Back from the welding-equipment maker. They build torches, wire feeders and positioners, and sell through dealers to shops that weld trailers, frames and tanks. Their customers' seams are too long for a short robot, and a travel track costs too much. They want a floor-standing six-axis welding arm under their own name, 800 a year. The control cabinet is a separate job.

**What it must do**
- Carry 8 kg at 2,032 mm, measured from the base's turning axis to the wrist centre.
- Hold 16.1, 16.1 and 5.9 N m about the last three axes.
- Reach 210, 210, 220, 430, 450 and 720°/s, from base to flange.
- Swing at least 150° each way.
- Return to a taught point within ±0.1 mm, approached from the same side.
- Work two shifts a day amid spatter, grinding dust and splashes: IP54.

**What it must fit**
- Their risers: a 380 mm square top plate with four M16 threads on a 312 mm square.
- Their torch: eight M4 screws on a 73 mm circle and one 4 mm pin.
- A hose pack 45 mm across, which must run inside forearm and wrist. Hoses outside snag on the work.
- Their feeder: motor supply (42 V, 6 A), gas valve, encoder lines and a 6 mm air tube at 5 bar, all brought to the elbow.

**What dealers need**
- No more than 200 kg, lifted on one hook.
- Any motor changed on site with hand tools.

**Money**
Works cost of at most €12,000 without the cabinet, or the dealers' list price ends up beside the big makers'.

# The design

**What two metres of reach asks of the joints**

The links are 840 mm for the upper arm and 1,100 mm for the forearm. The forearm's axis lies 195 mm above the elbow, and the shoulder stands 75 mm ahead of the base axis. Stretched out, that gives 75 + 840 + √(1,100² + 195²) = 2,032 mm.

The worst case for shoulder (J2) and elbow (J3) is the arm level with 8 kg on it. I estimate 673 N m at J2 and 245 N m at J3, to be tested on the first arm. Most of that is the arm's own weight, so mass far out decides the materials.

**Where the motors sit**

The elbow motor could stay at the shoulder and work through a linkage. It weighs 3.7 kg, so moving it saves 3.7 × 9.81 × 0.84 = 30 N m at J2, 4% of what that drive gives. A linkage would add bearings and cost elbow travel, so the elbow motor sits at the elbow. The upper arm is held on one side, which leaves the other ends of J2 and J3 open for motors and cables.

The upper arm is a closed A356 box with an 8 mm wall. The casting weighs about 10 kg. In iron at the same wall it would weigh about 26 kg and add 16 × 9.81 × 0.42 = 66 N m at J2, half of what the drive has to spare. Base and turret sit at or near the first axis, so they are ductile iron.

**A base that turns round a hole**

The harness must rise through J1 and curl freely as it turns, so I keep a 108 mm passage. A hollow reducer with that bore would be the dearest part in the base. Instead a hypoid ring gear hangs under a preloaded crossed roller bearing, and its pinion passes 58 mm beside the axis. A 2.5 kW motor lies across the base and drives it through a 30:122 spur pair. This choice comes from the cost limit. The drive gives 8 × 4.07 × 30 × 0.75 = 732 N m.

A steel block on the base catches a lug on the turret 1.5° beyond ±170°.

**Shoulder and elbow: loads that never rest**

The same hypoid set at J2 would load its pinion with 1,800 N m / 0.058 m = 31 kN at the drive's peak, against 17 kN at J1. J2 also holds weight all day. I use hollow cycloidal reducers, which spread the load over many lobes and bring their own main bearings.

- J2 has a 196 mm case, 63:1 behind a 44:96 spur pair. The motor could give 825 N m, and the reducer is specified at 800.
- J3 has a 140 mm case, 81:1 behind 52:80, and gives 299 N m.

Ordinary hollow units of these diameters are rated well below that. The supplier must confirm both ratings before release.

**Forearm and wrist round a hose**

A 45 mm hose pack needs a 50 mm bore through everything. A phenolic liner of 54 × 50 mm keeps hoses off the wrist's cables. J4 turns the whole forearm on a 110 × 135 mm crossed roller bearing. A 400 W motor, a 22:46 spur pair and a 30:1 hypoid give 59 N m.

The J5 and J6 motors could sit behind the elbow and drive through tubes nested round the liner. That means two long hollow shafts on large bearings. Placed near the wrist, left and right of the liner, the two 0.8 kg motors cost only 1.6 × 9.81 × 0.87 = 14 N m at J3, so they go there.

Each drives a hypoid ring in one cheek of a fork. The near ring tilts the head. The far one turns the flange through a mitre pair, whose wheel is hollow for the hoses. J6's torque therefore passes across J5, which needs 16.1 + 5.9 = 22 N m and has 27. J6 needs 5.9 and has 13.

**Gears: ground or as hardened**

At full speed the spur pairs of J1 to J3 run at 10 to 17 m/s and are bought with ground flanks. Those of J4 to J6 reach 5.2 m/s at most. They are hobbed and case hardened, with 0.16 module of backlash a pair to absorb distortion. Hypoid and mitre sets are bought lapped, for repeatability.

**How 800 a year shapes the pieces**

Die-casting tools for bodies this size would not pay back at 800 a year. The large bodies are sand cast with 1.2° draft and 3 mm of stock on machined faces. Hollow ones are formed round a core. The upper arm's two harness openings let its core out, and each has a 35 mm deep bead inside to carry torsion round the hole.

The flat sheet covers are laser cut, so they need no tooling. The elbow cover is 130 mm deep and stepped, which sheet can't follow cheaply. It is moulded in PC-ABS with a 3 mm wall.

**Cables that twist**

The harness runs through J1, J2 and J3 as loose fine-stranded cores and thin screened pairs in a braided sleeve, which bear twist better than thick round cable. At J2 and J3 it passes a steel pipe lined with a smooth acetal guard. Cranked brackets hold it on the joint's axis, so it twists without being dragged sideways. The elbow travels 310°, about 155° each way from the middle. The wrist's cables wind round the liner as J4 turns.

The feeder's electrical lines leave the turret in a 21 mm outer conduit and end in a plug on the elbow's front. The air tube goes inside with the harness. It tolerates twist worst, so it is renewed as a wearing part.

**Keeping dust and splashes out**

Ten rubber gaskets seal most of the covers, and milled joints without one get flange sealant. Lip seals close every axis, and sponge strips seal where the wrist motors' flanges pass their covers. One way in is left: at J4's rear the liner turns in a bush with a 0.3 mm gap, open to the cable room. That gap needs a seal too. Plugged ports let grease into the drives of J1 to J3, J4's hypoid chamber and the wrist.

**Building it and opening it again**

1. The J1 hypoid pinion is built into its cover and bolted to the base, and the J1 motor goes in.
2. Turret, main bearing and ring gear are joined upside down on the bench, lowered on, and screwed down from above.
3. Both reducers are bolted to the upper arm, which then enters the turret. The elbow follows.
4. The forearm slides into the elbow with its bearing and collar.
5. The wrist motors and their harness go into the forearm, then liner, fork and head. The arm's harness, the remaining covers and the conduit come last.

With the arm supported, the J1 to J4 motors come out from one side behind covers.

**Check against the brief**

Two needs are missed and hold up the release: a seal at J4's liner, and buffered stops at J2 and J3, named among the weak spots.

- *Payload and reach:* the reach is met at 2,032 mm. The payload is to be tested. The torques cover the estimated loads (800 against 673, 299 against 245), but only if the reducer ratings are confirmed. The feeder and hose pack come on top, and the buyer must give their weights: J2's spare 127 N m carries 15 kg at the elbow.
- *Wrist moments:* met by the drives at J4 and J6, with 59 N m against 16.1 and 13 against 5.9. J5's 27 against 22 assumes 75% efficiency. It needs at least 61%, which the gear maker must confirm.
- *Speeds:* to be tested. The motors must reach 4,270 to 5,660 rpm, above their rated speeds, so their torque curves must be checked first. J6's motor also turns with J5. With both axes at full speed in the adverse sense it would need 7,350 rpm, so the controller holds it to 5,660. That leaves J5 180°/s while J6 turns at full speed against it.
- *Swing:* met, ±170° against 150°.
- *Repeatability:* to be tested. On reversal, J1's hypoid play can show as 0.01 / 58 × 2,032 = 0.35 mm at full reach, which matters for weaving.
- *Two shifts, IP54:* IP54 is missed until the gap at J4's liner is sealed. Then both are to be tested, the harness's twist life above all.
- *Riser, torch, feeder lines:* met. The foot is 343 mm square, with holes for M16 on a 312 mm square. The flange has eight M4 threads on 73 mm and a 4 mm pin hole. The feeder's 6 A has 1 mm² cores, and all its lines reach the elbow.
- *Hose pack:* met for size, with 2.5 mm all round. Its bending through the wrist is to be tested.
- *Mass and lifting:* met at 180 kg against 200. The elbow has a thread for one M12 eyebolt, good for 340 kg.
- *Motor change on site:* met for J1 to J4, to be tried on the first arm for J5 and J6. Their screws lie behind the fork, so the wrist must come off first. That is the price of a slim forearm. Once the hose pack is out, the wrist comes off whole on the fork's four screws: behind the head there is 90 − 46.5 = 43 mm, and a hex key's 28 mm leg on a screw backed out by 11 mm takes 39 mm. The pinions are bonded to these two motors, so spares must come with theirs.
- *Cost:* not costed. The J1 hypoid, the sand castings and the laser-cut covers serve it. Quotes must be added up against the €12,000 before any pattern is ordered.

Other weak spots:
- J2 to J6 have software limits, but the model has no hard stops for them. Should a limit fail, J2 or J3 could drive the arm into someone, so both need buffered stops. For a hit at full speed, the energy of arm and rotor, the buffers' stroke and the force on castings and reducers have still to be worked out. The same goes for J1, whose steel block has no buffer. At J3, stop, lug and buffers must fit into the 50° that its travel leaves free.
- A crack at the screw holes round the upper arm's openings could drop the forearm. With a 28 mm bead and a peak of 1,300 N m at J1 I estimate 60 MPa there, about the casting's fatigue limit. So the bead is 35 mm deep and the amplifier holds J1 to 1,000 N m, which gives 60 × 28 / 35 × 1,000 / 1,300 = 37 MPa. The price is 0.3 kg of casting, 1 N m at J2 and 23% of J1's acceleration, for which the brief sets no figure. That counts J1 alone: J2's peak of 1,800 N m bends the arm too, and must be added before release. Strain gauges must settle it.
- The base may keep a small void low in the wall of the bearing seat, so the first castings are to be sectioned.

design.py (build123d, millimetres) builds the pieces and their assembly, and ends with product, the parts list, where each made piece names the folder of its shop programs. Its other words: bodies: what moves as one, the first standing still; joins: how the copies of a body hold; joints: a tree, each at 0 in the pose drawn; couples: gears, screws, belts and cables; order: each copy with the way it comes from, and how far; show: about six seconds of the product at work; stands: false if it is held, hung or bolted down; mounted: what a wall, door or bench holds; carries: the load of its use; yearly: how many are made in a year; spec: the ratings, loads, sizes and flows of such a product; drives: what moves each axis; tools: tool points with their payload; harnesses: wires and cables with their ends, holds and runs, cut to length. Part 1 of 5:

FILE: design.py
"""Six-axis long-reach welding arm with a hollow wrist: 8 kg payload, 2,032 mm reach."""

import math
from bisect import bisect
from functools import cache
from itertools import accumulate
from typing import NamedTuple

from build123d import *


# ---------------------------------------------------------------- how sizes are written down

class Side(NamedTuple):
    """A flat face of a piece. Points on it are (y, z), (x, z) or (x, y); sign turns the plane's normal out of the metal."""
    plane: Plane
    sign: int

    @property
    def out(self):
        return self.plane.z_dir * self.sign

    def lifted(self, by):
        return Side(self.plane.offset(by * self.sign), self.sign)

    def at(self, point=(0, 0), depth=0, turn=0):
        """The place of a part on this face: z out of the metal, x at the angle turn."""
        origin = self.plane.from_local_coords((*point, 0)) - self.out * depth
        return Plane(origin, self.plane.x_dir.rotate(Axis((0, 0, 0), self.plane.z_dir), turn), self.out).location


def front(x):
    return Side(Plane.YZ.offset(x), 1)


def rear(x):
    return Side(Plane.YZ.offset(x), -1)


def near(y):
    return Side(Plane.XZ.offset(-y), 1)


def far(y):
    return Side(Plane.XZ.offset(-y), -1)


def top(z):
    return Side(Plane.XY.offset(z), 1)


def under(z):
    return Side(Plane.XY.offset(z), -1)


def slanted(angle, distance, centre=(0, 0)):
    """A face that looks away from an axis along y, at an angle from +x toward +z. Points on it are (y, across)."""
    (x, z), (u, w) = polar(distance, angle, centre), polar(1, angle)
    return Side(Plane((x, 0, z), (0, 1, 0), (u, 0, w)), 1)


class Flat(NamedTuple):
    """A milled face: all that stands on it within the outline is cut away, up to the height."""
    side: Side
    corners: list
    height: float = 10


class Bore(NamedTuple):
    """A stepped bore, (diameter, depth) from the face inward, with a lead-in; where an O-ring enters, that is a cone of 30 degrees."""
    side: Side
    point: tuple
    steps: list
    lead_in: bool = True
    cone: float = 0  # its length


class Holes(NamedTuple):
    """A pattern of like holes: drilled, reamed or tapped, under a counterbore or countersink of head across and sink deep."""
    side: Side
    points: list
    d: float
    depth: float
    pitch: float = 0
    head: float = 0
    sink: float = 0
    pilot: float = 0  # depth of the tap drill
    reamed: bool = False
    cone: bool = False
    blind: bool = False

    @property
    def seats(self):
        return [self.side.at(point, 0 if self.cone else self.sink) for point in self.points]


class Gear(NamedTuple):
    module: float
    teeth: int
    width: float
    bore: float
    backlash: float = 0.05  # its share, in modules

    @property
    def r(self):
        return self.module * self.teeth / 2

    @property
    def tip(self):
        return self.r + self.module


class Hypoid(NamedTuple):
    """A high-ratio hypoid set: the ring's teeth lie between two radii, and the pinion passes its axis at the offset."""
    teeth: int
    starts: int
    inner: float
    outer: float
    offset: float
    root: float  # the pinion's root radius at its small end
    depth: float  # of the pinion's thread
    lead: float
    play: float  # a side, along the pinion
    hand: int = 1

    @property
    def ratio(self):
        return self.teeth / self.starts

    @property
    def middle(self):
        return self.along((self.inner + self.outer) / 2)

    def along(self, radius):
        return math.sqrt(radius**2 - self.offset**2)

    def height(self, along, share=0):
        """The pinion's radius, at a share of the thread's depth."""
        return self.root + HYPOID_SLOPE * (along - self.along(self.inner)) + share * self.depth

    def face(self, radius):
        return radius, self.height(self.along(radius), TIP_ROOM)

    def half_thread(self, share):
        """Half the thread's width along the pinion."""
        return self.lead / self.starts / 4 - (share - 0.5) * self.depth * math.tan(math.radians(HYPOID_FLANK))

    def flank(self, along, side, share):
        """Where the ring's flank lies beside a thread that stands at along: as the two turn, the thread passes it by just the play."""
        height, y = self.height(along, share), along + side * self.half_thread(share)

        def gap(turn):
            u, v = polar(y, turn + 90, polar(self.offset, turn))
            thread = along + self.lead * (self.ratio * turn + math.degrees(math.atan2(u - self.offset, height))) / 360
            return side * (v - thread) - self.half_thread((math.hypot(u - self.offset, height) - self.height(v)) / self.depth)

        for _ in range(4):
            y -= side * (min(gap(math.degrees(height / along) * k / 400) for k in range(-200, 201)) - self.play)
        return self.offset, self.hand * y, height


class Motor(NamedTuple):
    frame: float
    flange: float
    stator: float
    brake: float
    encoder: float
    spigot: float
    spigot_height: float
    circle: float
    screw: float
    shaft: float
    shoulder: float
    tip: float
    end_screw: float
    torque: float
    amps: float

    @property
    def length(self):
        return self.stator + self.brake + self.encoder

    @property
    def across(self):
        return self.circle - SOCKET_HEAD[self.screw][0] - 4

    @property
    def tail(self):
        return -self.stator - self.brake - 4

    @property
    def cap(self):
        return 0.38 * self.across

    @property
    def journal(self):
        return round(1.3 * self.shaft)

    @property
    def holes(self):
        return cleared(under(-self.flange), circle(self.circle, 4, 45), self.screw, self.flange)

    @property
    def end_tap(self):
        return tapped(top(self.tip), [(0, 0)], self.end_screw, 12)


class Reducer(NamedTuple):
    case: float
    length: float
    case_circle: float
    case_screw: float
    case_angles: tuple
    carrier: float
    carrier_circle: float
    carrier_screw: float
    sink: float
    pilot: float
    shaft: float
    shaft_circle: float
    pipe: float
    dowel: float
    ring_at: float  # of the O-ring on the case
    nose: tuple  # diameter and length of the case's outer end
    outlet_at: tuple  # angle and height of the grease outlet, which lies beyond the cycloid discs

    @property
    def outlet(self):
        out = Vector(*polar(1, self.outlet_at[0]))
        return small_ports(Side(Plane(out * self.case / 2, (0, 0, 1), out), 1), [(self.outlet_at[1], 0)], (self.case - self.carrier) / 2)

    @property
    def pilot_end(self):
        return self.length + CARRIER_PROUD + PILOT_HEIGHT

    @property
    def case_taps(self):
        return tapped(under(0), [polar(self.case_circle / 2, angle) for angle in self.case_angles], self.case_screw, 16)

    @property
    def carrier_holes(self):
        return cleared(under(0), circle(self.carrier_circle, *CARRIER_BOLTS), self.carrier_screw, self.length + CARRIER_PROUD, self.sink)

    @property
    def case_pins(self):
        return dowelled(under(0), self.case_dowels(), self.dowel, self.dowel + 1)

    @property
    def carrier_pins(self):
        return dowelled(top(self.length + CARRIER_PROUD), circle(self.carrier_circle, 1), self.dowel, self.dowel + 1)

    def case_dowels(self, turn=0, centre=(0, 0)):
        return [polar(self.case_circle / 2, turn + self.case_angles[0] - 12, centre)]

    @property
    def input_taps(self):
        return tapped(under(-INPUT_PROUD), circle(self.shaft_circle, 6), 4, 13)


def polar(radius, angle, centre=(0, 0)):
    return centre[0] + radius * math.cos(math.radians(angle)), centre[1] + radius * math.sin(math.radians(angle))


def circle(d, count, first=0, centre=(0, 0)):
    return [polar(d / 2, first + 360 * k / count, centre) for k in range(count)]


def grid(us, vs):
    return [(u, v) for u in us for v in vs]


def oblong(u0, u1, v0, v1, r):
    """An outline is a list of corner circles (u, v, radius), anticlockwise; a negative radius is a hollow corner."""
    return [(u0 + r, v0 + r, r), (u1 - r, v0 + r, r), (u1 - r, v1 - r, r), (u0 + r, v1 - r, r)]


def square(centre, size, r):
    return oblong(centre[0] - size / 2, centre[0] + size / 2, centre[1] - size / 2, centre[1] + size / 2, r)


def mirrored(corners):
    """A whole outline from its lower half."""
    return corners + [(u, -v, r) for u, v, r in reversed(corners)]


def sleeve(bore, outside, z0, z1, edge=0.5):
    """The section of a ring with all four edges broken."""
    a, b = bore / 2, outside / 2
    return [(a, z0 + edge), (a + edge, z0), (b - edge, z0), (b, z0 + edge), (b, z1 - edge), (b - edge, z1), (a + edge, z1), (a, z1 - edge)]


def seal_track(bore, outside, z0, z1, edge, cone):
    """A sleeve whose low end has a cone of 15 degrees, over which a seal's lip slides on."""
    section = sleeve(bore, outside, z0, z1, edge)
    return [*section[:2], (outside / 2 - cone, z0), (outside / 2, z0 + round(cone / math.tan(math.radians(15)), 1)), *section[4:]]


def housed(bearing):
    return bearing[1] - BEARING_GRIP


def cupped(bearing):
    return bearing[1] - CUP_GRIP


def tapped(side, points, size, depth, through=False):
    return Holes(side, points, size, depth, PITCH[size], pilot=depth if through else depth + 3 * PITCH[size])


def cleared(side, points, size, depth, sink=0):
    return Holes(side, points, CLEARANCE[size], depth, head=COUNTERBORE[size] if sink else 0, sink=sink)


def countersunk(side, points, size, depth):
    return Holes(side, points, CLEARANCE[size], depth, head=2.24 * size, sink=(2.24 * size - CLEARANCE[size]) / 2, cone=True)


def dowelled(side, points, d, depth):
    return Holes(side, points, d, depth, reamed=True)


def union_tap(side, point, depth):
    """M12 x 1 for a bulkhead air union."""
    return Holes(side, [point], 12, depth, 1, pilot=depth)


def ports(side, points, sink, depth):
    """Grease ports M10 x 1 for DIN 908 plugs."""
    return Holes(side, points, 10, sink + 10, 1, head=16, sink=sink, pilot=depth)


def small_ports(side, points, depth):
    """Ports M8 x 1 for DIN 906 plugs, which lie flush; short ones are tapped through."""
    return Holes(side, points, 8, depth if depth < 15 else 10.5, 1, pilot=depth)


def zero_mark(side, point, depth=3):
    """One of the two holes that stand in line when their axis is at zero."""
    return Holes(side, [point], 3, depth, blind=True)


# ---------------------------------------------------------------- standards and shop sizes

PITCH = {3: 0.5, 4: 0.7, 5: 0.8, 6: 1, 8: 1.25, 10: 1.5, 12: 1.75}
CLEARANCE = {3: 3.4, 4: 4.5, 5: 5.5, 6: 6.6, 8: 9, 10: 11, 12: 13.5}
COUNTERBORE = {3: 6, 4: 8, 5: 10, 6: 11, 8: 14, 10: 17}
SOCKET_HEAD = {3: (5.5, 2.5), 4: (7, 3), 5: (8.5, 4), 6: (10, 5), 8: (13, 6), 10: (16, 8), 12: (18, 10)}  # ISO 4762: head, key
KEY = {6: (2, 1), 11: (4, 1.8), 12: (4, 1.8), 16: (5, 2.3), 22: (6, 2.8), 30: (8, 3.3)}  # DIN 6885 by shaft: width, depth in the hub
DRAFT = 1.2
STOCK = 3  # on cast faces that are machined
LEAD_IN = 0.5
PILOT_PLAY, BEARING_GRIP = 0.12, 0.01  # on the diameter: off a pilot that slides into its seat; off the seat of a ring that lies against a shoulder
PRESS, BOND_GAP = 0.05, 0.03  # on the diameter: tight, for tubes and rings that their fit alone holds; loose, for retaining compound
SLIDE, CUP_GRIP = 0.01, 0.025  # on the diameter: loose, for a close sliding fit; off the seat of a drawn cup in aluminium, R6
# A pilot or one round dowel centres a piece, and a diamond pin clocks it; dowels that share a load are spring pins
DIAMOND_GRIP, DIAMOND_PLAY = 0.02, 0.03  # on the diameter: tight, for the shank, which must not turn; loose, for the head
DIAMOND_LAND, DIAMOND_FLANK = 0.18, 30  # a land's width in diameters; degrees
SPRING_PIN_WALL, SPRING_PIN_SLOT = 0.2, 0.12  # ISO 8752 as fitted, in diameters
O_RING_CONE = 2  # length of the lead-in of a bore that an O-ring enters
AS_HARDENED = 0.08  # backlash in modules of a gear whose flanks aren't ground
NIP = 0.2  # left open between two pieces that clamp a bearing's ring, so that their screws bear on the ring
HYPOID_SLOPE, HYPOID_FLANK, TIP_ROOM = 0.07, 25, 0.15  # the pinions' taper and flank angle; room at the tips, in tooth depths
ORIGIN = (0, 0)

# ---------------------------------------------------------------- skeleton

SHOULDER = (75, 450)  # J2, ahead of J1 and above the floor
UPPER_ARM = 840
ELBOW_OFFSET = 195
FOREARM = 1100
FLANGE = 75
ARM_LEAN, FOREARM_RISE, HEAD_DROP = 11, 10, 7
ELBOW_DROP = ARM_LEAN - FOREARM_RISE  # at zero the upper arm stands upright, and forearm and head lie level

ARM = Pos(SHOULDER[0], 0, SHOULDER[1]) * Rot(0, -ARM_LEAN, 0)
ELBOW = ARM * Pos(0, 0, UPPER_ARM) * Rot(0, ELBOW_DROP, 0)
FORE = ELBOW * Pos(0, 0, ELBOW_OFFSET)
WRIST = FORE * Pos(FOREARM, 0, 0)
HEAD = WRIST * Rot(0, HEAD_DROP, 0)

# ---------------------------------------------------------------- motors and gearing

LARGE_MOTOR = Motor(frame=130, flange=14, stator=112, brake=42, encoder=36, spigot=110, spigot_height=5, circle=145, screw=8,
                    shaft=22, shoulder=14.5, tip=28, end_screw=6, torque=8, amps=5.6)
ELBOW_MOTOR = Motor(frame=80, flange=8, stator=90, brake=32, encoder=24, spigot=70, spigot_height=3, circle=90, screw=6,
                    shaft=16, shoulder=14.5, tip=26, end_screw=5, torque=3.2, amps=3.2)
ROLL_MOTOR = Motor(frame=60, flange=8, stator=60, brake=30, encoder=20, spigot=50, spigot_height=3, circle=70, screw=4,
                   shaft=11, shoulder=16, tip=25.5, end_screw=4, torque=1.27, amps=1.6)
WRIST_MOTOR = Motor(frame=40, flange=6, stator=72, brake=32, encoder=20, spigot=30, spigot_height=2.5, circle=46, screw=3,
                    shaft=6, shoulder=17, tip=25, end_screw=0, torque=0.48, amps=1)
J1_PINION, J1_WHEEL = Gear(1.5, 30, 14, LARGE_MOTOR.shaft), Gear(1.5, 122, 13, 30)
J2_PINION, J2_WHEEL = Gear(1.5, 44, 14, LARGE_MOTOR.shaft), Gear(1.5, 96, 12, 52)
J3_PINION, J3_WHEEL = Gear(1.25, 52, 12, ELBOW_MOTOR.shaft), Gear(1.25, 80, 11, 42)
J4_PINION, J4_WHEEL = Gear(1, 22, 10, ROLL_MOTOR.shaft, AS_HARDENED), Gear(1, 46, 7, 12, AS_HARDENED)
WRIST_PINION, WRIST_WHEEL = Gear(0.6, 21, 8, WRIST_MOTOR.shaft, AS_HARDENED), Gear(0.6, 44, 6.5, 6, AS_HARDENED)
J1_HYPOID = Hypoid(teeth=60, starts=2, inner=77, outer=95, offset=58, root=12, depth=3.5, lead=13.8, play=0.005, hand=-1)
J4_HYPOID = Hypoid(teeth=60, starts=2, inner=55, outer=65, offset=30, root=6, depth=2.2, lead=8, play=0.004)
J5_HYPOID = Hypoid(teeth=72, starts=2, inner=31, outer=39, offset=17.5, root=4, depth=1.1, lead=3.6, play=0.003)
J6_HYPOID = J5_HYPOID._replace(teeth=54, starts=3, root=3.7, depth=1.4, lead=9, play=0.004)
MITRE = Gear(1.5, 46, 5, 0, 0.01)
J2_REDUCER = Reducer(case=196, length=62, case_circle=180, case_screw=8, case_angles=tuple(range(48, 313, 24)),
                     carrier=156, carrier_circle=130, carrier_screw=10, sink=16, pilot=90, shaft=72, shaft_circle=63, pipe=50,
                     dowel=8, ring_at=16, nose=(178, 16), outlet_at=(110, 39))
J3_REDUCER = Reducer(case=140, length=60, case_circle=118, case_screw=6, case_angles=tuple(range(45, 316, 18)),
                     carrier=106, carrier_circle=86, carrier_screw=8, sink=14, pilot=60, shaft=60, shaft_circle=52, pipe=38,
                     dowel=6, ring_at=38, nose=(136, 4), outlet_at=(200, 50.5))
CARRIER_PROUD, PILOT_HEIGHT, INPUT_PROUD, WHEEL_RECESS, CASE_WALL = 4, 4, 6, 2, 3
CARRIER_BOLTS = (12, 15)  # count, first angle
CASE_RING, CASE_GROOVE = 2.5, (3.3, 2)  # O-ring cord; width and depth of its groove, ISO 3601
PIPE_WALL, PIPE_SEAT, END_WASHER = 2, 14, 2.5
GUARD_WALL, GUARD_FLARE, GUARD_PROUD, GUARD_PLAY = 2, 8, 3, 0.2  # of the plastic guards that line the pipes
GUARD_SEAT = PILOT_HEIGHT + GUARD_FLARE + 1  # depth in the arm of the ledge that holds a guard's rim
CAP_WALL, BOARD = 2, 1.6  # of the encoders

# Bearings and seals as bore, outside, width
MAIN_BEARING = (110, 232, 50)
J1_INNER_BEARING, J1_OUTER_BEARING = (30, 72, 20.75), (25, 62, 18.25)  # steep tapered rollers back to back, for the hypoid's thrust
J1_HEAD_BEARING = (35, 47, 30)  # needles right behind the hypoid pinion's teeth, for their side load
J4_BEARING, J4_PINION_BEARING, J4_TAIL_BEARING = (110, 135, 12), (15, 32, 13), (10, 14, 10)
CHEEK_BEARING, WRIST_SHAFT_BEARING, NEEDLE_BEARING = (25, 41, 8), (6, 19, 12), (12, 16, 10)
MITRE_BEARING, J6_BEARING = (30, 42, 7), (63.5, 76.2, 6.35)
MAIN_SEAL, SLEEVE_SEAL = (160, 185, 10), (115, 160, 12)
J2_SEAL, J3_SEAL = (J2_REDUCER.pipe, 65, 8), (J3_REDUCER.pipe, 52, 7)
COLLAR_SEAL, DRUM_SEAL = (115, 130, 8), (90, 110, 8)
CHEEK_SEAL, FLANGE_SEAL = (30, 37, 4), (68, 78, 5)
PASSAGE, WRIST_PASSAGE = 108, 50  # clear bores of J1 and of the wrist

# Tie bracket: an angle whose tongue carries the harness
BRACKET_SHEET, BRACKET_WIDTH, BRACKET_FOOT, BRACKET_TONGUE = 2, 22, 20, 60
LONG_SHEET, LONG_TONGUE = 3, 117  # the two that hold the J1 loop
AXIS_TONGUE, AXIS_FOOT_AT, TIE_BESIDE = 132, 35, 9  # the two that hold the harness on the axes of J2 and J3
CRANK_AT, CRANK_ANGLE, CRANK = 74, 45, AXIS_FOOT_AT - TIE_BESIDE
BRACKET_HOLES, TIE_NOTCH, TIE_NOTCH_R = grid([13], [-5.5, 5.5]), 10, 3
PANEL_SHEET, UNION_BACK = 2, 10
GASKET_SHEET, GASKET = 1, 0.8  # as cut, and as squeezed under its cover
TURRET_STRIP, MOTOR_STRIP = (15, 10), (6, 5)  # sponge seals: width and free height


def bracket_holes(point, turn):
    return [polar(v, turn + 90, polar(u, turn, point)) for u, v in BRACKET_HOLES]


# ---------------------------------------------------------------- base

FOOT, FOOT_HEIGHT, FOOT_CORNER, ANCHOR_AT = 343, 25, 16, 156
LEDGE = oblong(-120, 120, 15, 60, 6)  # the foot is lower between its corner pads
BASE_NEAR, BASE_FAR, BASE_REAR, BASE_TOP, BASE_WALL = -128, 135, -164, 255, 9
BASE_OUTLINE = [(-163, 12, 6), (161, 12, 6), (161, 189, 6), (0, 245, 6), (-78, 245, 6), (-163, 196, 6)]
BASE_ROOM = [(-147, -30, 8), (149, -30, 8), (149, 181, 8), (0, 233, 8), (-76, 233, 8), (-147, 192, 8)]
NOSE_OUTLINE, NOSE_NEAR, HATCH_LEAN = [(120, 18, 5), (170, 18, 5), (188, 184, 5), (120, 203, 5)], -70, 6
SEAT_CONE = [(0, 185), (126, 185), (119, BASE_TOP + STOCK), (0, BASE_TOP + STOCK)]
CHAMBER_UNDER, CHAMBER_FLOOR, CHAMBER_BORE, SEAL_SEAT, SEAL_SHOULDER = 168, 184, 194, 171, 148
J1_SHAFT = (J1_HYPOID.offset, 208)
J1_MESH = -78  # the way from the hypoid pinion to the motor
J1_MOTOR_AT, J1_MOTOR_FACE = polar(J1_PINION.r + J1_WHEEL.r, J1_MESH, J1_SHAFT), -117
CASE_BACK, CASE_FACE, CASE_R, LOBE_R = -118, -148, 114, 52  # the lobe leaves room for a socket over the anchor below it
SHAFT_BOSS, PINION_ROOM = [(*J1_SHAFT, 33)], 90
CASE_OUTLINE = [(*J1_SHAFT, CASE_R + 1), (*J1_MOTOR_AT, LOBE_R + 1)]
CASE_BOLTS = [polar(105, angle, J1_SHAFT) for angle in (-26, 24, 102, 134, 166, 198, 232)]  # none where the upper arm passes
CASE_DOWELS = circle(210, 2, 0, J1_SHAFT)
STOP_SEAT, STOP_FOOT, STOP_TOP, STOP_WIDTH, STOP_FILLET = 228, 252, 311, 70, 8.5
STOP_PAD = oblong(100, 174, 180, STOP_SEAT + STOCK, 5)
POST_WIDTH, DOG_WIDTH, NOSE_TIP, NOSE_ANGLE = 26, 18, (105, 6.4), 8.5  # the cast dog meets the nose flat, 1.5 degrees past the range
STOP_OUTLINE = [(124, STOP_SEAT), (172, STOP_SEAT), (172, STOP_FOOT), (144, STOP_FOOT), (144, STOP_TOP), (NOSE_TIP[0], STOP_TOP),
                (NOSE_TIP[0], 294), (124, 280)]
STOP_SIDES = [Flat(rear(153), oblong(u, u + 36, STOP_FOOT, 330, STOP_FILLET), 50) for u in (POST_WIDTH / 2, -POST_WIDTH / 2 - 36)]
NOSE_CUT = [(*polar(u, NOSE_ANGLE, polar(v, NOSE_ANGLE + 90, NOSE_TIP)), r) for u, v, r in oblong(-12, 50, 0, 18, 6)]
STOP_NOSE = [Flat(top(290), corners, 26) for corners in (NOSE_CUT, mirrored(NOSE_CUT)[4:])]
STOP_BOLTS, STOP_DOWELS = grid([160], [-24, 24]), grid([134], [-26, 26])
STOP_HOLES = cleared(top(STOP_FOOT), STOP_BOLTS, 12, STOP_FOOT - STOP_SEAT)
STOP_PIN_HOLES = dowelled(top(STOP_FOOT), STOP_DOWELS, 10, STOP_FOOT - STOP_SEAT)
HATCH_SIDE = Side(Plane((170, 0, FOOT_HEIGHT), (0, 1, 0), (1, 0, -math.tan(math.radians(HATCH_LEAN)))), 1)
HATCH_OUTLINE, HATCH_WINDOW = oblong(-69, 134, 3, 158, 5), oblong(-50, 112, 22, 138, 15)
PANEL_OUTLINE, PANEL_WINDOW = oblong(-110, 118, 32, 184, 6), oblong(-90, 98, 52, 164, 15)
SIDE_PANEL_OUTLINE = [(0, 21.5, 5), (120, 21.5, 5), (165, 32, 5), (165, 178, 5), (0, 178, 5)]
SIDE_WINDOW, SIDE_SHEET = oblong(13, 150, 29, 164, 24), 3

BASE_FLATS = [Flat(under(0), oblong(-190, 190, -190, 190, 5)), Flat(top(BASE_TOP), oblong(-130, 130, CASE_BACK + 0.5, 130, 5)),
              Flat(top(STOP_SEAT), oblong(123, 190, -50, 50, 11), 40),
              Flat(near(CASE_FACE), oblong(-70, 190, 29, 335, 11)), Flat(rear(BASE_REAR), oblong(-160, 160, 26, 230, 11)),
              Flat(far(BASE_FAR), oblong(-190, 215, 26, 275, 11)), Flat(HATCH_SIDE, oblong(-95, 160, 1, 185, 11))]
SIDE_LAND = Flat(far(BASE_FAR), oblong(-20, 140, 16, 40, 10.5), 38)
MOTOR_PAD, MOTOR_SEAT = square(J1_MOTOR_AT, 124, 22), Flat(far(J1_MOTOR_FACE), square(J1_MOTOR_AT, 138, 44), 6)
MAIN_BORE = Bore(top(BASE_TOP), ORIGIN, [(CHAMBER_BORE, 16)])
SLEEVE_SEAL_BORE = Bore(top(CHAMBER_FLOOR), ORIGIN, [(SLEEVE_SEAL[1], CHAMBER_FLOOR - SEAL_SEAT), (SEAL_SHOULDER, CHAMBER_FLOOR - CHAMBER_UNDER + 1)])
J1_HEAD_AT = 92  # along the hypoid pinion
CIRCLIP, CIRCLIP_SHEET, CIRCLIP_WIDTH, CIRCLIP_LUG, CIRCLIP_GAP, CIRCLIP_HOLE = 49.5, 1.75, 4.4, 6.4, 7.3, 2.5  # DIN 472 for a bore of 47
CIRCLIP_GROOVE = Flat(near(-J1_HEAD_AT - J1_HEAD_BEARING[2]), [(*J1_SHAFT, CIRCLIP / 2)], CIRCLIP_SHEET + 0.1)
CASE_BORES = [Bore(near(CASE_FACE), J1_SHAFT, [(192, BASE_NEAR - CASE_FACE)]), Bore(near(CASE_FACE), J1_MOTOR_AT, [(PINION_ROOM, 35)]),
              Bore(near(BASE_NEAR), J1_SHAFT, [(housed(J1_HEAD_BEARING), -BASE_NEAR - J1_HEAD_AT), (42, 73)])]
MOTOR_PILOT = Flat(far(J1_MOTOR_FACE - MOTOR_SEAT.height), [(*J1_MOTOR_AT, LARGE_MOTOR.spigot / 2)], MOTOR_SEAT.height)
MAIN_BOLTS = [point for k, point in enumerate(circle(216, 14, -3.5)) if k % 7]  # a driver reaches them all past the turret
TURRET_BOLTS, TURRET_DOWELS = circle(136, 12, 15), circle(136, 1)
ANCHORS = Holes(under(0), grid([-ANCHOR_AT, ANCHOR_AT], [-ANCHOR_AT, ANCHOR_AT]), 18, FOOT_HEIGHT)  # for M16
ANCHOR_PADS = [Flat(side, oblong(x - 28, x + 28, 19, 41, 10.5), 38) for side in (near(-BASE_FAR), far(BASE_FAR)) for x in (-ANCHOR_AT, ANCHOR_AT)]
MAIN_TAPS = tapped(top(BASE_TOP), MAIN_BOLTS, 8, 17.5)
STOP_TAPS, STOP_PINS = tapped(top(STOP_SEAT), STOP_BOLTS, 12, 24), dowelled(top(STOP_SEAT), STOP_DOWELS, 10, 15)
CHAMBER_PORTS = ports(far(BASE_FAR), grid([-25], [190, 222]), 1, 44)  # grease goes in low and out high, through the hypoid's chamber
VENT_PAD, VENT_PAD_NEAR = oblong(150, 171, 82, 132, 4), -125
BASE_VENT = small_ports(front(169), [(-112, 107)], 14.8)  # plugged, for purge air
CASE_TAPS, CASE_PINS = tapped(near(CASE_FACE), CASE_BOLTS, 8, 16.5), dowelled(near(CASE_FACE), CASE_DOWELS, 6, 9)
J1_MOTOR_TAPS = tapped(far(J1_MOTOR_FACE), circle(LARGE_MOTOR.circle, 4, 45, J1_MOTOR_AT), 8, 14)
HATCH_TAPS = tapped(HATCH_SIDE, grid([-60, 32, 124], [12, 149]), 5, 10)
PANEL_TAPS = tapped(rear(BASE_REAR), grid([-100, 4, 108], [42, 174]), 5, 12, True)
SIDE_WALL_TAPS = tapped(far(BASE_FAR), grid([3, 60, 117], [23, 174]) + grid([3], [73, 124]), 5, 9, True)
SIDE_POST_TAPS = tapped(far(BASE_FAR), grid([162], [50, 112, 174]), 5, 10)
SIDE_PANEL_TAPS = SIDE_WALL_TAPS._replace(points=SIDE_WALL_TAPS.points + SIDE_POST_TAPS.points)
BONDING_TAPS = Holes(near(BASE_NEAR - 5), grid([-115], [53, 76]), 6, 14, PITCH[6], head=14, sink=STOCK, pilot=14)  # for the welding cell's earth straps
BATTERY_AT, BATTERY_BOX, BATTERY_FLANGE, CELL = (-85, 105), 78, 104, (33, 61)  # four D cells
BATTERY_BOLTS, HOLDER_BOLTS = circle(128, 4, 45), circle(93, 2, 90)  # the lid's screws, and the box's own
BATTERY_TAPS, HOLDER_TAPS = (tapped(far(BASE_FAR), [(BATTERY_AT[0] + u, BATTERY_AT[1] + v) for u, v in points], size, 9, True)
                             for points, size in ((BATTERY_BOLTS, 4), (HOLDER_BOLTS, 3)))
HOLDER_HOLES = countersunk(top(3), HOLDER_BOLTS, 3, 3)
CELL_PLACES = circle(50, 4, 45)
CONNECTOR_SHEET, SOCKET_FLANGE, SOCKET_BACK = 5, 4, 12
PANEL_INSIDE, PANEL_OUTSIDE = front(BASE_REAR - GASKET), rear(BASE_REAR - GASKET - CONNECTOR_SHEET)
SOCKET_AT, SOCKET_BOLTS = (0, 84), grid([-65, 65], [-16, 16])  # heavy-duty bulkhead housing, size 24 B
MODULE, MODULE_PLAY, MODULE_BACK = (14.7, 34), 0.4, 20  # one of the six places in its frame, where a module floats
POWER_MODULES, SIGNAL_MODULES = (-2, 0), (1.5, 2.5)  # their middles, in places; a power module takes two
BASE_BRACKET, EARTH_AT = ((0, 104), 90), (34, 150)
PANEL_SOCKET_TAPS = tapped(PANEL_OUTSIDE, [(SOCKET_AT[0] + u, SOCKET_AT[1] + v) for u, v in SOCKET_BOLTS], 4, CONNECTOR_SHEET, True)
PANEL_BRACKET_TAPS = tapped(PANEL_OUTSIDE, bracket_holes(*BASE_BRACKET), 4, CONNECTOR_SHEET, True)
PANEL_AIR_TAP = union_tap(PANEL_OUTSIDE, (62, 135), CONNECTOR_SHEET)
PANEL_EARTH_TAP = tapped(PANEL_OUTSIDE, [EARTH_AT], 5, CONNECTOR_SHEET, True)

# J1 inside, as heights and as distances along the hypoid pinion
BEARING_FOOT, BEARING_FLANGE, BEARING_LIP, RING_PILOT, SLEEVE_TOP = BASE_TOP - 5, BASE_TOP + 15, BASE_TOP + 35, 122, BASE_TOP + 9
J1_RING_SEAT = 28
J1_WHEEL_AT, J1_INNER_AT, J1_OUTER_AT = 132, 149, 178
LOCK_NUT, END_CAP = (25, 38, 7, 32, 5), 7  # KM5: thread, outside, height, face, slots

COVER_RIM, COVER_RECESS = -168, [(-30, 156, 11), (10, 108, 11), (42, 128, 11)]
# The upper arm passes the rims of gear case and cover at the end of J2, so one bevel runs across their joint
RIM_BEVEL, RIM_BEVEL_AT = [(175, 143), (200, 143), (200, 185), (136, 185), (166, 156.5)], polar(-60, 62, J1_SHAFT)
GEAR_COVER_SECTIONS = [(CASE_FACE + STOCK, [(*J1_SHAFT, CASE_R), (*J1_MOTOR_AT, LOBE_R)]),
                       (COVER_RIM, [(*J1_SHAFT, CASE_R - 1), (*J1_MOTOR_AT, 40)]),
                       (-194, [(*J1_SHAFT, 44), (*polar(50, J1_MESH, J1_SHAFT), 16)])]
COVER_BOSS, COVER_BOSS_R = -213, 36
GEAR_COVER_FLATS = [Flat(far(CASE_FACE), oblong(-70, 190, 20, 335, 5)), Flat(near(COVER_BOSS), [(*J1_SHAFT, 45)])]
GEAR_COVER_BORES = [Bore(far(CASE_FACE), J1_SHAFT, [(J1_INNER_BEARING[1] - PRESS, J1_INNER_BEARING[2] + 1), (62, 25), (53, 31)]),
                    Bore(far(CASE_FACE), J1_MOTOR_AT, [(36, 10)]),
                    Bore(near(COVER_BOSS), J1_SHAFT, [(J1_OUTER_BEARING[1] - PRESS, -COVER_BOSS - J1_OUTER_AT)])]
GEAR_COVER_HOLES = cleared(near(-180), CASE_BOLTS, 8, 32, 21)
GEAR_COVER_PINS = dowelled(far(CASE_FACE), CASE_DOWELS, 6, 9)
GEAR_COVER_PORTS = ports(near(-194), [polar(55, 112, J1_SHAFT), polar(50, -58, J1_SHAFT)], 7, 46)

# ---------------------------------------------------------------- turret

TURRET_UNDER, TURRET_SEAT = 296, 300
TURRET_DISC = [(0, TURRET_UNDER - STOCK), (101, TURRET_UNDER - STOCK), (101, 314), (96, 319), (84, 323), (0, 327)]
TURRET_COWL = [(0, 320), (72, 320), (60, 354), (0, 360)]
SHOULDER_OUTLINE = [(-82, 352, 22), (155, 352, 22), (*SHOULDER, 103), (-62, 510, 42)]
HOUSING_OUTLINE = [(20, 353, 26), (154, 353, 26), (*SHOULDER, 106)]
HOUSING_FOOT, PORT_PAD = oblong(40, 96, 304, 345, 8), oblong(16, 84, 520, 559, 6)
STOP_DOG, TURRET_EAR, LUG_WIDTH = oblong(-114, -60, 297, 338, 4), oblong(-142, -78, 327, 354, 5), 28
EAR_RIB = [(-126, 345, 5), (-92, 345, 5), (-97, 376, 5)]
SHOULDER_FACE, WEB_FACE, HOUSING_FACE, RING_FACE, J2_SEAT = 12, -11, -44, -66, -20
HUB_FACE = J2_SEAT - J2_REDUCER.length - CARRIER_PROUD
FEED_PAD, FEED_AT, FEED_PITCH = [(-7, 323, 5), (41, 323, 5), (41, 342, 5), (-7, 349, 5)], (17, 341), 36  # pad under the shoulder
OUTLET_SHEET, OUTLET_WIDTH, OUTLET_FOOT, OUTLET_TONGUE, OUTLET_RISE = 4, 50, 25.5, 77, 14.5  # the angle on it, which carries the conduit
OUTLET_HOLES = cleared(top(OUTLET_SHEET), circle(FEED_PITCH, 2, 90, (OUTLET_RISE, 0)), 4, OUTLET_SHEET)
OUTLET_CLIP_HOLE = cleared(front(OUTLET_SHEET), [(-11, 67)], 6, OUTLET_SHEET)
J2_MESH = 180
J2_MOTOR_AT = polar(J2_PINION.r + J2_WHEEL.r, J2_MESH, SHOULDER)
SHOULDER_BOLTS = [(-89, 345), (162, 345), (-66, 538)]
TURRET_BRACKETS = [((14, 379), -90), ((SHOULDER[0] + AXIS_FOOT_AT, SHOULDER[1]), 0)]

TURRET_FLATS = [Flat(far(SHOULDER_FACE), oblong(-160, 200, 329.5, 575, 11)), Flat(near(RING_FACE), oblong(-40, 75, 329.4, 380, 11), 4),
                Flat(under(TURRET_UNDER), oblong(-130, 130, -130, 130, 5))]
TURRET_BORES = [Bore(near(HOUSING_FACE), SHOULDER, [(J2_REDUCER.case, J2_SEAT - HOUSING_FACE), (152, -HOUSING_FACE)], cone=O_RING_CONE),
                Bore(far(SHOULDER_FACE), SHOULDER, [(J2_SEAL[1], J2_SEAL[2] + 0.5), (56, 13)]),
                Bore(far(SHOULDER_FACE), J2_MOTOR_AT, [(LARGE_MOTOR.spigot, 6), (76, SHOULDER_FACE - J2_SEAT), (18, 39)]),
                Bore(under(TURRET_UNDER), ORIGIN, [(MAIN_SEAL[0], TURRET_SEAT - TURRET_UNDER)])]
TURRET_TAPS = tapped(under(TURRET_SEAT), TURRET_BOLTS, 10, 18)._replace(pilot=20.5)  # flat floors, blind under the disc's cast top
TURRET_PINS = dowelled(under(TURRET_SEAT), TURRET_DOWELS, 8, 9)
J2_CASE_HOLES = cleared(far(SHOULDER_FACE), [polar(J2_REDUCER.case_circle / 2, J2_MESH + a, SHOULDER) for a in J2_REDUCER.case_angles], 8,
                        SHOULDER_FACE - J2_SEAT, 9)
J2_CASE_PINS = J2_REDUCER.case_pins._replace(side=near(J2_SEAT), points=J2_REDUCER.case_dowels(J2_MESH, SHOULDER))
J2_MOTOR_TAPS = tapped(far(SHOULDER_FACE), circle(LARGE_MOTOR.circle, 4, 45, J2_MOTOR_AT), 8, 13)
SHOULDER_HOLES = cleared(near(HOUSING_FACE), SHOULDER_BOLTS, 6, 56, 36)
TURRET_BRACKET_TAPS = tapped(far(SHOULDER_FACE), [p for b in TURRET_BRACKETS for p in bracket_holes(*b)], 4, 7)
FEED_TAPS = tapped(near(RING_FACE), circle(FEED_PITCH, 2, 0, FEED_AT), 4, 8.5)
TURRET_PORTS = ports(top(560), [(30, -10), (68, -10)], 2, 58)  # inlet and vent; the grease leaves through the reducer, by the outlet in its case
TURRET_DRAIN = small_ports(far(SHOULDER_FACE), [polar(71, -90, SHOULDER)], SHOULDER_FACE)  # at the floor of the wheel's chamber

SHOULDER_END, SHOULDER_END_OUTLINE = 212, [(-77, 357, 22), (112, 357, 22), (74, 462, 60), (-59, 484, 40)]
SHOULDER_KNEE, SHOULDER_KNEE_OUTLINE = 130, [(-79, 355, 22), (152, 355, 22), (75, 455, 82), (-60, 495, 41)]
SHOULDER_WALL, COVER_WALL = 5.5, 4
SHOULDER_COVER_FLAT = Flat(near(SHOULDER_FACE), oblong(-125, 200, 310, 575, 5))
BULKHEAD_SIDE, BULKHEAD_AT = rear(-103), (178, 391)  # where the conduit starts
BULKHEAD_THREAD, BULKHEAD_NOSE, BULKHEAD_ROOM = 10, 36, 33  # solder cups face the conduit
BULKHEAD_SOCKET, BULKHEAD_BACK = 17, 18  # an M17 socket faces inward
BULKHEAD_TAP = Holes(rear(-103 - STOCK), [BULKHEAD_AT], 25, 14, 1.5, head=44, sink=STOCK, pilot=14)
SHOULDER_VENT = small_ports(front(176.3), [(34, 363)], 10.5)  # plugged, for purge air
SHOULDER_COVER_TAPS = tapped(near(SHOULDER_FACE), SHOULDER_BOLTS, 6, 12)

# ---------------------------------------------------------------- upper arm: J2 at the origin, J3 straight above

ARM_PARTING, ARM_WALL, TOP_HUB_FACE = -130, 8, -116
LOW_HUB_R, TOP_HUB_R = 89, 71
HUB_PLATES = (32, 27)  # thickness under the carriers of J2 and J3
J3_AT = (0, UPPER_ARM)
# along the arm, back, front, outer side, inner side, fullness (inner, outer)
ARM_ROWS = [(*row, ARM_PARTING) for row in [
    (-LOW_HUB_R, -LOW_HUB_R, LOW_HUB_R, -182, -84, (3, 2.4)), (45, -88, 76, -184, -84, (3, 2.4)), (100, -88, 44, -186, -88, (3, 2.5)),
    (180, -97, 15, -190, -96, (3.2, 2.7)), (300, -108, -9, -195, -103, (3.5, 2.8)), (450, -114, -20, -198, -104, (3.5, 2.8)),
    (580, -108, -16, -200, -104, (3.5, 2.8)), (690, -95, 2, -203, -107, (3.2, 2.8)), (770, -82, 38, -207, -112, (3, 2.8)),
    (UPPER_ARM + TOP_HUB_R, -TOP_HUB_R, TOP_HUB_R, -212, -115, (3, 3))]]
ARM_ENDS = dict(start=(LOW_HUB_R, "dome"), end=(TOP_HUB_R, "dome"), at=Plane((0, 0, 0), (0, 0, 1), (0, 1, 0)))
ARM_PAD_FACE, ARM_WINDOWS = -99, [(-59, 320), (-63, 540)]  # core and harness openings on the inner side
WINDOW_R, WINDOW_RUN, WINDOW_RIM = 22, 32, 14
BEAD_DEPTH, BEAD_ROOT_R = 35, 60  # a bead inside each opening carries the arm's torsion round it
HUB_BACKING, HUB_BACKING_R = 12, (96, 82)  # wall behind the milled face of the top hub: depth, radii at its root and its crest
ARM_COVER_BOLTS = grid([-29, 29], [-WINDOW_RUN, WINDOW_RUN]) + grid([0], [-WINDOW_RUN - 29, WINDOW_RUN + 29])
CLIP_BOSS_FACE = -166
STAND_OFF_FACE, STAND_OFFS, STAND_OFF_PITCH = -214, [((-79, 218), 99), ((-77, 725), 80)], 60  # centre, direction
STAND_OFF_HEIGHT, STAND_OFF_CROWN, STAND_OFF_WIDTH, STAND_OFF_LENGTH = 28, 32, 24, 80
CONDUIT, CONDUIT_GRIP, ARM_BUNDLE = 21, 32, 15
CLIP_WALL, CLIP_WIDTH, CLIP_TAB, CLIP_REACH = 2.5, 16, 2, 18

STAND_OFF_TAPS = tapped(near(STAND_OFF_FACE), [p for at, way in STAND_OFFS for p in circle(STAND_OFF_PITCH, 2, way, at)], 6, 12)
ARM_FLATS = [Flat(far(HUB_FACE), [(0, 0, 100)]), Flat(far(TOP_HUB_FACE), [(*J3_AT, 80)]),
             Flat(far(ARM_PAD_FACE), oblong(-120, 0, 240, 620, 11)), *(Flat(near(STAND_OFF_FACE), [(*point, 14)]) for point in STAND_OFF_TAPS.points)]
ARM_BORES = [Bore(far(HUB_FACE), ORIGIN, [(J2_REDUCER.pilot, GUARD_SEAT)]),
             Bore(far(TOP_HUB_FACE), J3_AT, [(J3_REDUCER.pilot, GUARD_SEAT)])]
ARM_DIMPLES = [Flat(near(-207), [(*J3_AT, 21)]), Flat(near(-166), oblong(-30, 44, -100, -44, 16), 20)]  # clamping pads
LOW_HUB_TAPS = tapped(far(HUB_FACE), circle(J2_REDUCER.carrier_circle, *CARRIER_BOLTS), 10, 23)
TOP_HUB_TAPS = tapped(far(TOP_HUB_FACE), circle(J3_REDUCER.carrier_circle, *CARRIER_BOLTS, J3_AT), 8, 17)
ARM_PINS = [size.carrier_pins._replace(side=far(face), points=circle(size.carrier_circle, 1, 0, at))
            for size, face, at in ((J2_REDUCER, HUB_FACE, ORIGIN), (J3_REDUCER, TOP_HUB_FACE, J3_AT))]
ARM_COVER_TAPS = tapped(far(ARM_PAD_FACE), [(x + u, z + v) for x, z in ARM_WINDOWS for u, v in ARM_COVER_BOLTS], 4, 8.5)

ARM_CLIP_TAPS = Holes(far(CLIP_BOSS_FACE + STOCK), [(x + 11, z) for x, z in ARM_WINDOWS], 6, 15, PITCH[6], head=20, sink=STOCK, pilot=18)
ARM_EARTH_TAP = ARM_CLIP_TAPS._replace(points=[(-50, 356)])  # the only link with live cables that no motor earths

# ---------------------------------------------------------------- elbow: J3 at the origin, x along the forearm

J4_AT = (0, ELBOW_OFFSET)
ELBOW_NEAR, BLISTER_FACE, ELBOW_FACE, BARREL_FACE, BARREL_R = -58, -68, 92, -98, 76.5
J3_SEAT = TOP_HUB_FACE + CARRIER_PROUD + J3_REDUCER.length
J3_MOTOR_FACE = J3_SEAT + 30
DRUM_REAR, DRUM_FRONT, DRUM_NECK = 106, 218, 201
ELBOW_OUTLINE = [(0, 0, 75), (165, 62, 25), (196, 120, 24), (196, 190, 24), (132, 190, 24), (68, 132, -40)]
ELBOW_ROOM = [(0, 0, 66), (164, 62, 16), (178, 86, 12), (112, 88, 10), (68, 132, -49)]
# along the forearm, bottom, top, the two sides, fullness
DRUM_ROWS = [(DRUM_REAR - STOCK, 98, 292, -88, 88, 2.1, 0), (140, 92, 296, -90, 90, 2.1, 0), (172, 95, 295, -90, 90, 2.1, 0),
             (200, 106, 283, -85, 85, 2, 0), (225, 117, 273, -78, 78, 2, 0)]
PARTITION = (146, 156)  # between the cable room and the J4 gear chamber
J3_MESH, SLOPE, BROW = 22, 37, 63
J3_MOTOR_AT = polar(J3_PINION.r + J3_WHEEL.r, J3_MESH)
J4_SHAFT, J4_MESH = (170, ELBOW_OFFSET - J4_HYPOID.offset), 255
J4_MOTOR_AT = polar(J4_PINION.r + J4_WHEEL.r, J4_MESH, J4_SHAFT)
J4_BEARING_AT, J4_SHIM, J4_RING_SEAT, J4_NUT = 67, 4, 14, (12, 22, 4, 17, 3)  # the nut is a KM1
J4_WHEEL_AT = J4_BEARING_AT + J4_PINION_BEARING[2] + J4_SHIM
J4_TAIL_AT = J4_WHEEL_AT + J4_WHEEL.width + J4_NUT[2] + 0.5  # the pinion's second bearing lies in the motor plate
RETAINER_BOLTS, RETAINER_BORE, RETAINER_SHEET = circle(40, 3, J4_MESH + 180, J4_SHAFT), 27, 3  # it clamps the thrust bearing's ring
J4_PLATE, J4_PLATE_OUTLINE = 15, [(*J4_SHAFT, 39), (*J4_MOTOR_AT, 40)]
J4_MOTOR_FACE = ELBOW_FACE + J4_PLATE
J4_PLATE_BOLTS = [polar(32.5, 40, J4_SHAFT), polar(32.5, 130, J4_SHAFT), *circle(65, 2, 0, J4_MOTOR_AT)]
J4_PLATE_DOWELS = [polar(32.5, 85, J4_SHAFT), polar(32.5, 203, J4_MOTOR_AT)]
COLLAR_R, COLLAR_LENGTH, COLLAR_CIRCLE = 77, 22, 144
J4_SEAT = DRUM_FRONT  # the bearing lies in the steel collar, which clamps its outer ring against the drum's face
MARK_LUG_R = 83  # the lug on the barrel that carries the J3 zero mark
MARK_LUG = [(*polar(u, J3_MESH, polar(v, J3_MESH + 90)), r) for u, v, r in oblong(68, MARK_LUG_R, -8, 8, 3)]
REAR_COVER, REAR_COVER_OUTLINE = 5, [(*J4_AT, 80), (0, 207, 84)]
ELBOW_COVER_BOLTS = [(120, 202), (207, 201), (205, 103), (174, 48), *circle(136, 4, 94)[:3]]
ELBOW_BRACKETS = [(polar(AXIS_FOOT_AT, 202), 202), ((144, 62), 0)]
SLOPE_SIDE, BROW_SIDE = (Side(Plane(ORIGIN, (0, 1, 0), Vector(1, 0, 0).rotate(Axis.Y, 90 - angle)).offset(distance), 1)
                         for angle, distance in ((SLOPE, 73), (BROW, 141.5)))  # the housing's two front faces: y, up the slope
PLUG_LENGTH, PLUG_NECK = 75, 28

ELBOW_FLATS = [Flat(far(ELBOW_FACE), oblong(-95, 240, -95, 235, 5)), Flat(near(BARREL_FACE), [(0, 0, 85)]),
               Flat(front(DRUM_FRONT), [(*J4_AT, 130)]), Flat(rear(DRUM_REAR), oblong(-105, 105, 107, 310, 11), 12),
               Flat(BROW_SIDE, oblong(-60, -18, 130, 180, 11), 4), Flat(SLOPE_SIDE, oblong(-26, 22, 14, 110, 11), 4)]
ELBOW_FLOOR = Flat(far(J3_MOTOR_FACE), [(0, 0, 57), (69, 4, 26), (142, 59, 26), (138, 70, 26), (84, 58, 26)], 4)
ELBOW_BORES = [Bore(near(BARREL_FACE), ORIGIN, [(J3_REDUCER.case, J3_SEAT - BARREL_FACE), (106, J3_SEAT + 17 - BARREL_FACE)], cone=O_RING_CONE),
               Bore(far(J3_MOTOR_FACE), ORIGIN, [(J3_SEAL[1], J3_SEAL[2] + 0.5), (44, 13)]),
               Bore(far(J3_MOTOR_FACE), J3_MOTOR_AT, [(ELBOW_MOTOR.spigot, J3_MOTOR_FACE - J3_SEAT), (20, 37)], False),
               Bore(far(ELBOW_FACE), J4_SHAFT, [(56, ELBOW_FACE - J4_WHEEL_AT + J4_SHIM + NIP),
                                                (housed(J4_PINION_BEARING), ELBOW_FACE - J4_BEARING_AT), (RETAINER_BORE, 30)]),
               Bore(far(ELBOW_FACE), J4_MOTOR_AT, [(30, 13), (18, 21)]),
               Bore(front(DRUM_FRONT), J4_AT, [(2 * J4_HYPOID.outer + 0.6, DRUM_FRONT - DRUM_NECK + 2)], False),  # the ring gear passes here
               Bore(rear(PARTITION[0]), J4_AT, [(DRUM_SEAL[1], DRUM_SEAL[2]), (94, 11)])]
J3_CASE_HOLES = cleared(far(J3_MOTOR_FACE + STOCK), [polar(J3_REDUCER.case_circle / 2, J3_MESH + a) for a in J3_REDUCER.case_angles], 6,
                        J3_MOTOR_FACE + STOCK - J3_SEAT, 10)
J3_CASE_PINS = J3_REDUCER.case_pins._replace(side=near(J3_SEAT), points=J3_REDUCER.case_dowels(J3_MESH))
J3_MOTOR_TAPS = tapped(far(J3_MOTOR_FACE), circle(ELBOW_MOTOR.circle, 4, SLOPE + 45, J3_MOTOR_AT), 6, 15.5)
ELBOW_BRACKET_TAPS = tapped(far(J3_MOTOR_FACE), [p for b in ELBOW_BRACKETS for p in bracket_holes(*b)], 4, 9.2)
ELBOW_COVER_TAPS = tapped(far(ELBOW_FACE), ELBOW_COVER_BOLTS, 4, 10.5)
J4_PLATE_TAPS, J4_PLATE_PINS = tapped(far(ELBOW_FACE), J4_PLATE_BOLTS, 4, 10), dowelled(far(ELBOW_FACE), J4_PLATE_DOWELS, 4, 7)
RETAINER_TAPS = tapped(far(J4_WHEEL_AT - J4_SHIM - NIP), RETAINER_BOLTS, 3, 8)
RETAINER_HOLES = countersunk(RETAINER_TAPS.side.lifted(NIP + RETAINER_SHEET), RETAINER_BOLTS, 3, RETAINER_SHEET)
COLLAR_TAPS = tapped(front(DRUM_FRONT), circle(COLLAR_CIRCLE, 8, 22.5, J4_AT), 4, 10)
COLLAR_PINS = dowelled(front(DRUM_FRONT), circle(COLLAR_CIRCLE, 2, 0, J4_AT), 4, 7)
REAR_COVER_TAPS = tapped(rear(DRUM_REAR), circle(146, 8, 22.5, J4_AT), 5, 10.5)
BROW_TAP, SLOPE_TAP = tapped(BROW_SIDE, [(-34, 143)], 6, 10), tapped(SLOPE_SIDE, [(10, 52)], 6, 8, True)
HOSE_TAPS = [tapped(top(85), [(37, -38)], 6, 9), tapped(BROW_SIDE.lifted(2.5), [(22, 143)], 6, 10)]  # for the clamps of a hose pack
HOSE_RIB_AT, HOSE_RIB_R = HOSE_TAPS[1].side.at(HOSE_TAPS[1].points[0], 9).position, 10  # keeps the brow's hole out of the cable room
EQUIPMENT_TAPS = tapped(near(ELBOW_NEAR), [(123, 73), (153, 73)], 6, 12)  # for the wire feeder's stay
BLISTER_TAP = tapped(near(BLISTER_FACE), [(102, 48)], 6, 9)  # for the clamp of its lead
# Transport pose: J1 at zero, upper arm 6 degrees back, forearm level, brakes on. The eye then stands upright, 1 m over the centre
# of mass, and the robot hangs within 2 degrees of level
LIFTING_TAP = Holes(top(298), [(134, 0)], 12, 27, PITCH[12], head=30, sink=5, pilot=31)  # for an eyebolt DIN 580 M12 (340 kg)
ELBOW_PORTS = [ports(top(298), [(168, 0)], 4, 28), ports(near(-69), circle(50, 2, -68, J3_MOTOR_AT), 3, 19), ports(far(88), [(170, 235)], 9, 26)]
J4_PLATE_BORES = [Bore(far(J4_MOTOR_FACE), J4_MOTOR_AT, [(ROLL_MOTOR.spigot, ROLL_MOTOR.spigot_height + 0.5), (28, J4_PLATE + 0.5)]),
                  Bore(near(ELBOW_FACE), J4_SHAFT, [(J4_NUT[1] + 3, J4_TAIL_AT - ELBOW_FACE)]),
                  Bore(near(J4_TAIL_AT), J4_SHAFT, [(cupped(J4_TAIL_BEARING), J4_TAIL_BEARING[2])])]
J4_PLATE_HOLES = cleared(far(J4_MOTOR_FACE), J4_PLATE_BOLTS, 4, J4_PLATE, 7.5)
J4_PLATE_PIN_HOLES = dowelled(far(J4_MOTOR_FACE), J4_PLATE_DOWELS, 4, J4_PLATE)
J4_MOTOR_TAPS = tapped(far(J4_MOTOR_FACE), circle(ROLL_MOTOR.circle, 4, 45, J4_MOTOR_AT), 4, J4_PLATE, True)
COLLAR_HOLES = cleared(top(COLLAR_LENGTH), circle(COLLAR_CIRCLE, 8, 22.5), 4, COLLAR_LENGTH - NIP, 5.5)
COLLAR_PIN_HOLES = dowelled(under(NIP), circle(COLLAR_CIRCLE, 2), 4, 7)

ELBOW_END, PLASTIC_WALL = 222, 3
ELBOW_COVER_HOLES = Holes(far(ELBOW_FACE + PLASTIC_WALL), ELBOW_COVER_BOLTS, 4.8, PLASTIC_WALL)  # ISO 273 coarse, as a moulding shrinks
ELBOW_COVER_OUTLINE = [(x, z, r - 2) for x, z, r in ELBOW_OUTLINE]
ELBOW_GASKET_WINDOW = [(0, 0, 62), (165, 62, 12), (180, 128, 30), (180, 175, 30), (149, 175, 30), (68, 132, -51)]
ELBOW_COVER_STEP = [(70, -100, 8), (112, -100, 8), (158, 2, -20), (ELBOW_END - 18, 52, 18), (ELBOW_END - 18, 168, 18), (130, 225, 8), (70, 225, 8)]  # y, z
ELBOW_COVER_PLAN = [(-100, 70, 8), (240, 70, 8), (240, 100, 8), (180, 230, 8), (-100, 230, 8)]  # x, y

# ---------------------------------------------------------------- forearm: on the J4 axis, x counted from J3

TUBE_R, TUBE_WALL, TUBE_END, FOREARM_END = 57.5, 7, 660, 950
FOREARM_START, FOREARM_BORE, FOREARM_CIRCLE = J4_SEAT + 3, 86, 100
FOREARM_JOURNAL = J4_BEARING[0] - SLIDE  # turned
FOREARM_SHOULDER = DRUM_FRONT + COLLAR_LENGTH + 1  # the seal track and the bearing's inner ring are clamped against it
# along the forearm, bottom, top, the two sides, fullness
BAY_ROWS = [(620, -50, 50, -44, 44, 2.4, 0), (655, -60, 61, -52, 52, 3.6, 0), (685, -61, 63, -55, 55, 4.5, 0), (880, -61, 63, -60, 60, 4.5, 0),
            (928, -52, 54, -73, 73, 5, 0), (FOREARM_END + STOCK, -49, 50, -75, 75, 5, 0)]
BAY_FACE, BAY_COVER_TOP, MOTOR_WALL, MOTOR_FLOOR = 36, 77, 936, 28
BAY_OUTLINE = mirrored([(671, -49, 10), (880, -49, 10), (925, -41, 10)])
BAY_CROWN = mirrored([(680, -31, 10), (884, -31, 10), (923.5, -24, 10)])
BAY_WINDOW = mirrored([(690, -34, 10), (880, -34, 10), (918, -27, 10), (923, -10, 10)])  # with a land under the cover's front wall
STRIP_SQUEEZED = 0.7 * MOTOR_STRIP[1]
RECESS_CORNER, RECESS_PLAY = 5.5, 0.7  # the corners of the motor's recess clear its flange and squeeze the strip's ends
RECESS_HALF = WRIST_MOTOR.frame / 2 + RECESS_PLAY + RECESS_CORNER
# The gasket is open at the motor's flange, where both its ends press into the strip
BAY_GASKET_END = [(MOTOR_WALL - back, -WRIST_MOTOR.frame / 2 - STRIP_SQUEEZED - 1, 1) for back in (1, MOTOR_STRIP[0])]
BAY_GASKET_OUTLINE = mirrored([*BAY_OUTLINE[:3], *BAY_GASKET_END, *((x, z, -r) for x, z, r in BAY_WINDOW[2::-1])])
BAY_BOLTS = grid([672, 781], [-51, 51]) + grid([907], [-47.5, 47.5])
BAY_RIB, WRIST_BUNDLE = (738, -42), 10  # carries the clip of the wrist motors' cables
# One gasket fits both sides, so it has the hole for the clip twice
BAY_GASKET_CLIPS = cleared(far(BAY_FACE + GASKET_SHEET), grid([BAY_RIB[0]], [BAY_RIB[1], -BAY_RIB[1]]), 6, GASKET_SHEET)
LINER, LINER_BUSH, BUSH_FLANGE, BUSH_CIRCLE = 54, 12, 5, 76
WRIST_SHAFT = (57, -J5_HYPOID.offset)  # on the far side; the near side is the same, turned half round the forearm
WRIST_MESH = 180 - math.degrees(math.asin(J5_HYPOID.offset / (WRIST_PINION.r + WRIST_WHEEL.r)))
WRIST_MOTOR_AT = polar(WRIST_PINION.r + WRIST_WHEEL.r, WRIST_MESH, WRIST_SHAFT)
WRIST_SHAFTS, WRIST_MOTORS = ([(y, z), (-y, -z)] for y, z in (WRIST_SHAFT, WRIST_MOTOR_AT))
FORK_BOLTS, FORK_DOWELS = grid([-20, 20], [-35, 35]), grid([0], [-38, 38])

FOREARM_FLATS = [Flat(rear(FOREARM_START), [(0, 0, 70)]), Flat(front(FOREARM_END), oblong(-80, 80, -60, 60, 11)),
                 *(Flat(side, oblong(TUBE_END, MOTOR_WALL, -80, 80, 11), 38) for side in (far(BAY_FACE), near(-BAY_FACE))),
                 *(Flat(side, oblong(900, MOTOR_WALL, -RECESS_HALF, RECESS_HALF, RECESS_CORNER)) for side in (far(MOTOR_FLOOR), near(-MOTOR_FLOOR)))]
FOREARM_BORES = [Bore(front(FOREARM_END), ORIGIN, [(LINER + 0.2, 23)]),
                 *(Bore(front(FOREARM_END), at, [(WRIST_MOTOR.spigot, 18)]) for at in WRIST_MOTORS)]
FOREARM_CENTRE = Bore(rear(FOREARM_START), ORIGIN, [(FOREARM_BORE + 3, 5)], cone=1.5)  # for the lathe's pipe centre
FOREARM_TAPS = tapped(rear(FOREARM_START), circle(FOREARM_CIRCLE, 12, 15), 5, 15.5)
BAY_TAPS = [tapped(side, BAY_BOLTS, 4, 9.5) for side in (far(BAY_FACE), near(-BAY_FACE))] + [tapped(near(-BAY_FACE), [BAY_RIB], 6, 12)]
